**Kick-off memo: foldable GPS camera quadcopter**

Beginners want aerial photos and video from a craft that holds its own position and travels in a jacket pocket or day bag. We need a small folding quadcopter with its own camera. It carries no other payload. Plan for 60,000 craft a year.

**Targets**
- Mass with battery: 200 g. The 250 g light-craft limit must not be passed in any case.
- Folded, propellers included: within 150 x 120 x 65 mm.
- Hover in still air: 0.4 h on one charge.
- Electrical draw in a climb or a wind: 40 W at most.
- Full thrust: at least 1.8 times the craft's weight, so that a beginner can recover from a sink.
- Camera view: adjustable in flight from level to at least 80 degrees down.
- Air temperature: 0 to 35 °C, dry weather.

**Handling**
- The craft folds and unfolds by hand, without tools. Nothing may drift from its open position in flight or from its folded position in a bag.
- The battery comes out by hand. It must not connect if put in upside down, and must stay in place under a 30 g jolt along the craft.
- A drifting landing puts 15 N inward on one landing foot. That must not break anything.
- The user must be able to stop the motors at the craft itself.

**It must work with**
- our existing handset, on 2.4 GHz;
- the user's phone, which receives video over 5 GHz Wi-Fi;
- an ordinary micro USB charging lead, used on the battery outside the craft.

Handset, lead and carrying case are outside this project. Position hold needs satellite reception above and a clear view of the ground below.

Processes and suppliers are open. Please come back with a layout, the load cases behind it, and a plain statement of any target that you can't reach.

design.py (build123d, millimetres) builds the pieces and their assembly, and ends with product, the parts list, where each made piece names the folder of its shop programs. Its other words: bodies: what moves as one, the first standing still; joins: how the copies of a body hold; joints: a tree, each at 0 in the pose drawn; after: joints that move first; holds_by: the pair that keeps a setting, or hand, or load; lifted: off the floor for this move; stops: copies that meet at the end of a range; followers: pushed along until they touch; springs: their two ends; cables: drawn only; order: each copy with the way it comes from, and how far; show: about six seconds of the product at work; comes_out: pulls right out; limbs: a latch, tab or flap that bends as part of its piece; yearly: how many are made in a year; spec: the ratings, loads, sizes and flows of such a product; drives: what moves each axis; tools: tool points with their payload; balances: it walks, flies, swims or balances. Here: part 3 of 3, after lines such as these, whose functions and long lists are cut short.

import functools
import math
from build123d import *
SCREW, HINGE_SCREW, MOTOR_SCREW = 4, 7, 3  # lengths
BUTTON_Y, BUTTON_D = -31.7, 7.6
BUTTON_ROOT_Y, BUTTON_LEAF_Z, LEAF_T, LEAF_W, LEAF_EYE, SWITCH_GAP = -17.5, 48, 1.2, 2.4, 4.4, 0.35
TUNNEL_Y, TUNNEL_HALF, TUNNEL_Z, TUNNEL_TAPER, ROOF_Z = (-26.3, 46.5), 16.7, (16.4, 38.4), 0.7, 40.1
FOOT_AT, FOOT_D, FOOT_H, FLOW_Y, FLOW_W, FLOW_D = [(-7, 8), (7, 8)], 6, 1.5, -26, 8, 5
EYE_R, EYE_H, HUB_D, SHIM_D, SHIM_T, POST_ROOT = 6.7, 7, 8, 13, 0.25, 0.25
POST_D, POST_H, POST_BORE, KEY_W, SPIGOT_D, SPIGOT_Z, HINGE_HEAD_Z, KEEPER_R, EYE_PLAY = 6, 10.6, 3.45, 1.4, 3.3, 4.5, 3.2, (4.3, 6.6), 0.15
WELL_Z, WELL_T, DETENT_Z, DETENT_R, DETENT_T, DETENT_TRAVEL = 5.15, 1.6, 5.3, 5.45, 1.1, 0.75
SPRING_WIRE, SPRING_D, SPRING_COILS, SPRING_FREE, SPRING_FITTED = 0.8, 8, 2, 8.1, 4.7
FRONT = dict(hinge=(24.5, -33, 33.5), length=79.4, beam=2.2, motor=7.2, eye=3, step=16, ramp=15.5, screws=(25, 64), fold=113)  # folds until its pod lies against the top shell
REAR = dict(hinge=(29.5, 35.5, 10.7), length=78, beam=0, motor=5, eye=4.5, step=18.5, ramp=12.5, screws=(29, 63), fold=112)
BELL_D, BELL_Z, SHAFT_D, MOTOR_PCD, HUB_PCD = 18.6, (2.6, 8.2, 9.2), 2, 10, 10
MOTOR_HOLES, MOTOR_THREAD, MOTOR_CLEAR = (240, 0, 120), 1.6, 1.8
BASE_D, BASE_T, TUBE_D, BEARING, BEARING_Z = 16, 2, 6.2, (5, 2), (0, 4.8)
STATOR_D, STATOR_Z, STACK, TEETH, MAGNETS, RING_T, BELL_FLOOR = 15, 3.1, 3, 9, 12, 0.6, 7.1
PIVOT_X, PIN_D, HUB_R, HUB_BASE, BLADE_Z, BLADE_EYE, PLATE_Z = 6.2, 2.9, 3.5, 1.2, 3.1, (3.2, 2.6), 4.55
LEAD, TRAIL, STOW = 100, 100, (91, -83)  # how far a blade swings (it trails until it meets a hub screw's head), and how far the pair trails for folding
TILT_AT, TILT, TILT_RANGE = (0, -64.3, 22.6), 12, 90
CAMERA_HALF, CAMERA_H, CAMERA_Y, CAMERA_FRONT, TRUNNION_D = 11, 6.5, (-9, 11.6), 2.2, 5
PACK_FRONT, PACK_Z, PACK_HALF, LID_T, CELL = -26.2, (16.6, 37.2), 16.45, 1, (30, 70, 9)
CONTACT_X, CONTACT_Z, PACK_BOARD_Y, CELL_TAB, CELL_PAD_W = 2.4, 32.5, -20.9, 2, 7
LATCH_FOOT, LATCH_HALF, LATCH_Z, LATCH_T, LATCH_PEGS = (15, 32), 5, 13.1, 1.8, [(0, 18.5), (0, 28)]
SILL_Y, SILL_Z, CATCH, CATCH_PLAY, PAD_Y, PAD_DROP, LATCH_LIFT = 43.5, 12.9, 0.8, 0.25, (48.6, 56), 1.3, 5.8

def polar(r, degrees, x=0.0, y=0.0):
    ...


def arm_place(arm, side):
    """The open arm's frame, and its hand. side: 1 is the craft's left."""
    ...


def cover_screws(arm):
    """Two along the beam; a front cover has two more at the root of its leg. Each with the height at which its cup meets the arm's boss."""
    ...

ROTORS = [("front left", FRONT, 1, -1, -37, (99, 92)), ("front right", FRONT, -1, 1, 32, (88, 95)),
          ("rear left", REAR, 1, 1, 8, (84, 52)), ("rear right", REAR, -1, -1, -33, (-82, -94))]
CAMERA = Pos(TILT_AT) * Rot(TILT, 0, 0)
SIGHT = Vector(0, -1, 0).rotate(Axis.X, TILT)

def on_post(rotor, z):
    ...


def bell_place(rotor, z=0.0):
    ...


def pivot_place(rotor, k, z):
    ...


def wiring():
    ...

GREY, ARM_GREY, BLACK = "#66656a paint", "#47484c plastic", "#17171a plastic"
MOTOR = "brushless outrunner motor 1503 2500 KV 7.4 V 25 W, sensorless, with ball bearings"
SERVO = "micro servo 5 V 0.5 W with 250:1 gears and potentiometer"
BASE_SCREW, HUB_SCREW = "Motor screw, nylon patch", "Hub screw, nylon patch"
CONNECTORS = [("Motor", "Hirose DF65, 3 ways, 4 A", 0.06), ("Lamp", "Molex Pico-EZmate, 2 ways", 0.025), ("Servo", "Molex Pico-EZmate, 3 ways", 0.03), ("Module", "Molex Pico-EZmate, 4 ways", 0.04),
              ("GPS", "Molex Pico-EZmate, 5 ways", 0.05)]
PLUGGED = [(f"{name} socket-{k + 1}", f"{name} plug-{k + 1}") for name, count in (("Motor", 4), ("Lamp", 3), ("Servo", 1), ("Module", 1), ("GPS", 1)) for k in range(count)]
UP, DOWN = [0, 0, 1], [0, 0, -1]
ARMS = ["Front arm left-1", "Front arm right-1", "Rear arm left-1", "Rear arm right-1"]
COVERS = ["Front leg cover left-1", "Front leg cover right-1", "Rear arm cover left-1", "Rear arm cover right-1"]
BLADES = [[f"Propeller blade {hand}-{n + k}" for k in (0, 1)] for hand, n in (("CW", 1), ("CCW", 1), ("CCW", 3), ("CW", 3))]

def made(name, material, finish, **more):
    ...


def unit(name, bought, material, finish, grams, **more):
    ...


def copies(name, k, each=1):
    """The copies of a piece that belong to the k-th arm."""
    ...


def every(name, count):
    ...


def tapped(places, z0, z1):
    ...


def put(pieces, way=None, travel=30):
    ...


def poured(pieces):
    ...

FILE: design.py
def cover_screw_copies(k):
    counts = [len(cover_screws(r[1])) for r in ROTORS]
    return every("Cover screw", sum(counts[:k + 1]))[-counts[k]:]


def stator_side(k):
    return copies("Motor base", k) + copies("Motor stator", k) + copies("Motor bearing", k, 2)


def rotor_side(k):
    return copies("Motor rotor", k) + copies("Motor bell", k)


def arm_steps(k):
    cover = [put([COVERS[k]], DOWN)]
    if k < 2:
        leg = [put([COVERS[k]]), put(copies("Light board", k), UP), poured(copies("Light wire anchor", k)), put(copies("Antenna", k), UP)]
        cover = [put(copies("Light lens", k), DOWN), {"group": f"leg {k + 1}", "steps": leg}, put([f"@leg {k + 1}"], DOWN)]
    return {"group": ROTORS[k][0] + " arm", "steps": [put([ARMS[k]]), put(stator_side(k) + rotor_side(k), UP), put(copies(BASE_SCREW, k, 3), DOWN), *cover, put(cover_screw_copies(k), DOWN)]}


def blades(rotor, *trails):
    """The settings at which a rotor's blades trail by so much; at 0 a blade is flung straight out."""
    return {f"{rotor[0]} blade {k + 1}": rotor[5][k] - trail for k, trail in enumerate(trails) if trail is not None}


def hub_across(rotor):
    return round((arm_place(*rotor[1:3])[0].orientation.Z + 90 * rotor[3] - rotor[4]) * rotor[3]) % 360 - 180


def stowed(rotor):
    """Both blades laid along the arm, toward its root."""
    return {rotor[0] + " rotor": hub_across(rotor), **blades(rotor, *STOW)}


def before_folding(k):
    """A front leg swings past the rear hinge, so that side's rear arm folds first."""
    rear = {**stowed(ROTORS[k + 2]), ROTORS[k + 2][0] + " fold": REAR["fold"]} if k < 2 else {}
    return {**stowed(ROTORS[k]), **rear}


def for_all(setting):
    return {joint: value for r in ROTORS for joint, value in setting(r).items()}


def spin(turns):
    return for_all(lambda r: {r[0] + " rotor": hub_across(r) + 360 * turns, **blades(r, 0, 0)})


product = {
    "name": "Folding GPS camera quadcopter drone",
    "yearly": 60000,
    "pieces": {
        **made("Lower body", "ABS", ARM_GREY), **made("Top shell", "ABS", GREY), **made("Top panel", "ABS", "#55545a plastic"), **made("Power button", "ABS", "#66656a plastic"),
        **made("Nose strip", "ABS", BLACK), **made("Eye lens", "PC", "#0c0c10 plastic"), **made("Belly cover", "ABS", ARM_GREY),  # the eye lenses are smoked and pass light
        **{k: v for name in ARMS + COVERS for k, v in made(name[:-2], "ABS", ARM_GREY).items()},
        **made("Hinge detent", "acetal (POM)", BLACK), **made("Hinge spring", "spring steel", "steel"), **made("Light lens", "PC", "#9c9994 plastic"),  # the light lenses are milky and pass light
        **made("Propeller hub", "PA6-GF30", BLACK), **made("Hub plate", "PA6-GF30", "#222327 plastic"),
        **made("Propeller blade CCW", "PA6-GF30", "#2f3033 plastic"), **made("Propeller blade CW", "PA6-GF30", "#2f3033 plastic"),
        **made("Camera cradle", "ABS", "#26262a plastic"), **made("Trunnion cap", "ABS", "#303035 plastic"), **made("Camera bezel", "ABS", "#2a282e plastic"),
        **made("Camera housing", "ABS", "#a39d9a paint"), **made("Camera back", "ABS", "#a39d9a paint"),
        **made("Battery case", "ABS", ARM_GREY), **made("Battery lid", "ABS", ARM_GREY), **made("Battery latch", "ABS", ARM_GREY), **made("Heat spreader", "aluminium 5052-H32", "black anodised aluminium"),
        **made("Main board", "FR4", "black plastic"), **made("Light board", "FR4", "white plastic"),
        **unit("Motor base", MOTOR, "aluminium", "#17171a paint", 1.1, threads=tapped([polar(MOTOR_PCD / 2, a) for a in MOTOR_HOLES], 0, BASE_T)),
        **unit("Motor stator", MOTOR, "copper", "copper", 3.2), **unit("Motor bearing", MOTOR, "steel", "steel", 0.2), **unit("Motor rotor", MOTOR, "steel", "#b5aba6 paint", 2.7),
        **unit("Motor bell", MOTOR, "aluminium", "#17171a paint", 1.3, threads=tapped([(0, s * HUB_PCD / 2) for s in (1, -1)], BELL_Z[2], BELL_FLOOR)),
        **unit("Tilt servo", SERVO, "plastic", BLACK, 1.7), **unit("Tilt servo shaft", SERVO, "plastic", "white plastic", 0.1),
        **unit("Front camera", "camera module 4K, 110 degree lens, 3.3 V 0.3 W", "glass", "#6a5a66 plastic", 0.8),
        **unit("Flow camera", "optical flow camera module HD, 3.3 V 0.1 W", "glass", BLACK, 0.4),
        **unit("Video module", "5 GHz Wi-Fi video module 5 V 1.5 W", "FR4", "#1d5c33 plastic", 3.5),
        **unit("GPS module", "GPS and GLONASS receiver with 18 mm patch antenna, 3.3 V 0.1 W", "ceramic", "#c9a98a plastic", 6),
        **unit("GPS tape", "double-sided foam tape 16 x 16 x 0.5", "foam", "black rubber", 0.05),
        **unit("Antenna", "printed strip antenna 20 x 5 x 0.8, 2.4 and 5 GHz", "FR4", "#1d5c33 plastic", 0.15),
        **unit("Eye lamp", "white LED lamp 2 mm, flat top, 3 V 20 mA", "plastic", "clear", 0.1),
        **unit("Battery plug", "two-blade battery connector 20 A", "brass", BLACK, 1.2),
        **unit("Protection board", "2S lithium protection and USB charging module 20 A with thermistor and blade socket", "FR4", "#1d5c33 plastic", 2),
        **unit("Battery cell", "lithium polymer pouch cell 903070, 3.7 V 2 Ah 7.4 Wh, 10 C", "aluminium", "aluminium", 35),
        **unit("Cell pad", f"self-adhesive foam tape {CELL_PAD_W} x {2 * CELL[2]} x {CELL_TAB}", "foam", "black rubber", 0.03),
        **unit("Thermal tape", "double-sided thermal tape 17 x 20 x 0.15", "silicone", "white rubber", 0.08),
        **unit("Hinge shim", f"graphite-filled PTFE washer {POST_D + 2 * POST_ROOT:g} x {SHIM_D} x {SHIM_T}", "PTFE", BLACK, 0.055),
        **{k: v for name, series, grams in CONNECTORS for part in ("socket", "plug") for k, v in unit(f"{name} {part}", f"keyed wire-to-board connector {part}, {series}", "plastic", BLACK, grams).items()},
        **unit("Light wire anchor", "bead of neutral-cure silicone adhesive, 0.015 ml", "silicone", "white rubber", 0.015),
        "Rubber foot": {"bought": f"FOOT {FOOT_D}x{FOOT_H}"},
        "Hinge screw": {"bought": f"TAPPING 1.7x{HINGE_SCREW}", "finish": "blackened steel"},
        **{name: {"bought": f"ISO7045 M1.6x{MOTOR_SCREW}", "finish": "blackened steel"} for name in (BASE_SCREW, HUB_SCREW)},
        **{name + " screw": {"bought": f"TAPPING 1.4x{SCREW}", "finish": "blackened steel"} for name in ("Pivot", "Cover", "Nose", "Belly", "Video", "Board", "Cradle", "Cap", "Button")},
    },
    "bodies": {
        "frame": ["Lower body-1"],
        **{r[0] + " arm": [ARMS[k], COVERS[k], *stator_side(k), *copies(BASE_SCREW, k, 3), *cover_screw_copies(k),
                           *(f"{name}-{k + 1}" for name in ("Light lens", "Light board", "Light wire anchor", "Antenna") if k < 2)] for k, r in enumerate(ROTORS)},
        **{r[0] + " rotor": rotor_side(k) + copies("Propeller hub", k) + copies("Hub plate", k) + copies(HUB_SCREW, k, 2) + copies("Pivot screw", k, 2) for k, r in enumerate(ROTORS)},
        **{f"{r[0]} blade {i + 1}": [BLADES[k][i]] for k, r in enumerate(ROTORS) for i in (0, 1)},
        **{r[0] + " detent": copies("Hinge detent", k) for k, r in enumerate(ROTORS)},
        "camera": ["Camera housing-1", "Camera back-1", "Camera bezel-1", "Front camera-1", "Tilt servo-1"],
        "battery": ["Battery case-1", "Battery lid-1", "Battery latch-1", "Protection board-1", "Cell pad-1", *every("Battery cell", 2)],
    },
    "joins": [
        *([a, b, "glue"] for a, b in (("Top panel-1", "Top shell-1"), ("Nose strip-1", "Lower body-1"), ("Flow camera-1", "Belly cover-1"), ("GPS tape-1", "Camera cradle-1"), ("GPS module-1", "GPS tape-1"),
                                      ("Camera bezel-1", "Camera housing-1"), ("Front camera-1", "Camera housing-1"), ("Tilt servo-1", "Camera back-1"), ("Camera housing-1", "Camera back-1"),
                                      ("Battery cell-1", "Battery case-1"), ("Battery cell-2", "Battery cell-1"), ("Cell pad-1", "Protection board-1"))),  # cells and pads stick by adhesive tape
        ["Thermal tape-1", "Video module-1", "glue"], ["Heat spreader-1", "Thermal tape-1", "glue"],
        *(join for socket, plug in PLUGGED for join in ([socket, "Main board-1", "solder"], [plug, socket, "press"])),
        *([a, b, "glue"] for n in (1, 2) for a, b in ((f"Eye lens-{n}", "Nose strip-1"), (f"Eye lamp-{n}", f"Eye lens-{n}"), (f"Rubber foot-{n}", "Belly cover-1"),
                                                      (f"Light board-{n}", COVERS[n - 1]), (f"Light wire anchor-{n}", f"Light board-{n}"), (f"Antenna-{n}", COVERS[n - 1]))),
        *([cell, "Protection board-1", "solder"] for cell in every("Battery cell", 2)),
        ["Battery plug-1", "Main board-1", "solder"], *([piece, "Battery case-1", "weld"] for piece in ("Battery lid-1", "Battery latch-1")),  # ultrasonic; the welding ridges are drawn as melted away
    ],
    "joints": [
        *({"name": r[0] + " fold", "type": "hinge", "on": "frame", "moves": r[0] + " arm", "at": on_post(r, WELL_Z / 2), "axis": [0, 0, -arm_place(*r[1:3])[1]],
           "range": [0, r[1]["fold"]], "lifted": True, "after": before_folding(k), "holds_by": [f"Hinge detent-{k + 1}", ARMS[k]]} for k, r in enumerate(ROTORS)),
        *({"name": r[0] + " detent", "type": "slide", "on": "frame", "moves": r[0] + " detent", "at": on_post(r, DETENT_Z), "axis": UP, "range": [0, DETENT_TRAVEL]} for r in ROTORS),
        *({"name": r[0] + " rotor", "type": "hinge", "on": r[0] + " arm", "moves": r[0] + " rotor", "at": bell_place(r, 3.4).position, "axis": [0, 0, r[3]]} for r in ROTORS),
        *({"name": f"{r[0]} blade {k + 1}", "type": "hinge", "on": r[0] + " rotor", "moves": f"{r[0]} blade {k + 1}", "at": pivot_place(r, k, BLADE_Z).position, "axis": [0, 0, r[3]],
           "range": [r[5][k] - TRAIL, r[5][k] + LEAD], "after": blades(r, *((None, 0), (0, None))[k])} for r in ROTORS for k in (0, 1)),
        {"name": "camera tilt", "type": "hinge", "on": "frame", "moves": "camera", "at": TILT_AT, "axis": [1, 0, 0], "range": [-TILT, TILT_RANGE - TILT]},
        {"name": "battery", "type": "slide", "on": "frame", "moves": "battery", "at": [0, 10, sum(TUNNEL_Z) / 2], "axis": [0, 1, 0], "range": [0, 85], "comes_out": True,
         "lifted": True, "after": {"battery latch": LATCH_LIFT}, "holds_by": ["Battery latch-1", "Lower body-1"]},
    ],
    "stops": [{"joint": r[0] + " fold", "at": at, "between": [ARMS[k], "Top shell-1" if at and r[1] is FRONT else "Lower body-1"]} for k, r in enumerate(ROTORS) for at in (0, r[1]["fold"])]
    + [{"joint": r[0] + " detent", "at": at, "between": [f"Hinge detent-{k + 1}", stop]} for k, r in enumerate(ROTORS) for at, stop in ((0, ARMS[k]), (DETENT_TRAVEL, "Top shell-1"))]
    + [{"joint": "battery", "at": 0, "between": ["Battery case-1", "Lower body-1"]}],

    "limbs": [
        {"name": "battery latch", "of": "Battery latch-1", "box": [[-LATCH_HALF - 0.5, LATCH_FOOT[1] + 0.6, 9], [LATCH_HALF + 0.5, 60, PACK_Z[0] - 0.5]], "at": [0, LATCH_FOOT[1] + 0.6, LATCH_Z + LATCH_T / 2],
         "axis": [1, 0, 0], "range": [0, LATCH_LIFT + 0.3]},
        {"name": "power button", "of": "Power button-1", "box": [[-5, BUTTON_Y - 5, 45], [5, BUTTON_ROOT_Y - 2.5, 55]], "at": [0, BUTTON_ROOT_Y - 2.5, BUTTON_LEAF_Z + LEAF_T / 2], "axis": [1, 0, 0], "range": [0, 3]},
    ],
    "followers": [{"joint": r[0] + " detent", "between": [f"Hinge detent-{k + 1}", ARMS[k]], "toward": -1} for k, r in enumerate(ROTORS)],
    "springs": [{"copy": f"Hinge spring-{k + 1}", "from": ["frame", on_post(r, DETENT_Z + DETENT_T + SPRING_FITTED)], "to": [r[0] + " detent", on_post(r, DETENT_Z + DETENT_T)]} for k, r in enumerate(ROTORS)],
    # A rotor hovers at 7,700 rpm and 5.7 mN m; its peak torque, at 3.4 A, turns the propeller at 11,100 rpm for 1.15 N. "speed" is the limit set in the driver
    "drives": [{"joint": r[0] + " rotor", "by": [f"Motor stator-{k + 1}", f"Motor rotor-{k + 1}"], "rated": 0.009, "peak": 0.012, "speed": 78000} for k, r in enumerate(ROTORS)]
    + [{"joint": "camera tilt", "by": ["Tilt servo-1", "Tilt servo shaft-1"], "rated": 0.01, "peak": 0.02, "speed": 30}],
    "tools": [{"on": "Front camera-1", "at": (CAMERA * Pos(0, CAMERA_Y[0] + 0.3, 0)).position, "payload_kg": 0}],
    "balances": True,
    # Rails: 7.4 V, 14.2 A at full thrust and 16.6 A at the drivers' limit, from the two 20 A cells through the 20 A protection board and blade plug to the main board's planes;
    # 5 V, 1 A, from its step-down converter (video module, servo); 3.3 V, 0.3 A, from its regulator (processor, sensors, compass, radio, GPS).
    # Each motor: a sensorless three-phase driver (U1 to U4, limited to 4 A, each on a data line of its own and strapped for its turning sense), a keyed 4 A plug,
    # and three 28 AWG wires with thin FEP insulation through its arm's eye; no brake, no encoder.
    # Tilt servo: a timer output and three wires. GPS: five wires, with its time pulse. Video module: four wires; both cameras reach it by flat cables.
    # Arm lights and eyes: 7.4 V through Q1, two wires each. Antennas: a coaxial lead down each front arm.
    # Stop: the power button shuts all four drivers off through their DRVOFF pins, without the processor, and after a long press the processor lets go of the converter's enable.
    # If the processor hangs, each driver's watchdog misses the heartbeat and latches off. Pulling the battery isolates the craft.
    "cables": wiring(),
    "order": [
        put(["Lower body-1"]), put(["Video module-1"], DOWN), put(every("Video screw", 2), DOWN), put(["Thermal tape-1"], DOWN), put(["Heat spreader-1"], DOWN),
        put(["Camera cradle-1"], UP, 40), put(every("Cradle screw", 4), UP),
        {"group": "camera front", "steps": [put(["Camera housing-1"]), put(["Front camera-1"], -SIGHT), put(["Camera bezel-1"], SIGHT)]},
        {"group": "camera", "steps": [put(["Camera back-1"]), *(put(p, SIGHT) for p in (["Tilt servo-1", "Tilt servo shaft-1"], ["@camera front"]))]},
        put(["@camera"], DOWN), *(put([f"{name}-{n}"], [s, 0, 0], 15) for n, s in ((1, 1), (2, -1)) for name in ("Trunnion cap", "Cap screw")),
        put(["GPS tape-1"], UP), put(["GPS module-1"], UP),
        {"group": "nose strip", "steps": [put(["Nose strip-1"]), put(every("Eye lens", 2), [0, 1, 0]), put(every("Eye lamp", 2), [0, 1, 0])]}, put(["@nose strip"], UP),
        put(every("Hinge shim", 4), UP, 50),
        *(step for k, r in enumerate(ROTORS) for step in (arm_steps(k), put([f"@{r[0]} arm"], UP, 50))), put(every("Hinge detent", 4), UP, 40), put(every("Hinge spring", 4), UP, 40),
        {"group": "main board", "steps": [put(["Main board-1"]), put([socket for socket, _ in PLUGGED], UP), put(["Battery plug-1"], DOWN)]}, put(["@main board"], UP), put(every("Board screw", 4), UP),
        put([plug for _, plug in PLUGGED], UP),
        {"group": "belly", "steps": [put(["Belly cover-1"]), put(["Flow camera-1"], UP), put(every("Rubber foot", 2), DOWN)]}, put(["@belly"], DOWN), put(every("Belly screw", 4), DOWN),
        {"group": "top", "steps": [put(["Top shell-1"]), put(["Top panel-1"], UP), put(["Power button-1"], DOWN, 40), put(["Button screw-1"], DOWN, 40)]}, put(["@top"], UP, 40),
        put(every("Hinge screw", 4), DOWN), put(every("Nose screw", 2), DOWN),
        put(every("Propeller hub", 4), UP), put(every(HUB_SCREW, 8), UP), put([b for pair in BLADES for b in pair], UP), put(every("Hub plate", 4), UP), put(every("Pivot screw", 8), UP),
        {"group": "cells", "steps": [put(["Protection board-1"]), *(put([piece], [0, 1, 0]) for piece in ("Cell pad-1", "Battery cell-1")), put(["Battery cell-2"], UP)]},
        {"group": "battery", "steps": [put(["Battery case-1"]), put(["Battery latch-1"], DOWN), put(["@cells"], UP), put(["Battery lid-1"], UP)]},
        put(["@battery"], [0, 1, 0], 90),
    ],
    "show": [
        {"move": for_all(stowed), "seconds": 0.6},
        {"move": {r[0] + " fold": r[1]["fold"] for r in ROTORS[2:]}, "seconds": 0.6}, {"move": {r[0] + " fold": r[1]["fold"] for r in ROTORS[:2]}, "seconds": 0.6},
        {"move": {r[0] + " fold": 0 for r in ROTORS[:2]}, "seconds": 0.6}, {"move": {r[0] + " fold": 0 for r in ROTORS[2:]}, "seconds": 0.6},
        {"move": spin(0.5), "light": True, "seconds": 0.6},
        {"move": {**spin(1.5), "camera tilt": TILT_RANGE - TILT}, "seconds": 1.2, "steady": True}, {"move": {**spin(2.5), "camera tilt": -TILT}, "seconds": 1.2, "steady": True},
    ],
    "spec": {"grams": 200, "volts": 7.4, "watts": 40, "run_hours": 0.4, "celsius": [0, 35]},  # 40 W in a climb or a wind; a hover takes about 30 W, at which 12 of the pack's 14.8 Wh last 0.4 h
}
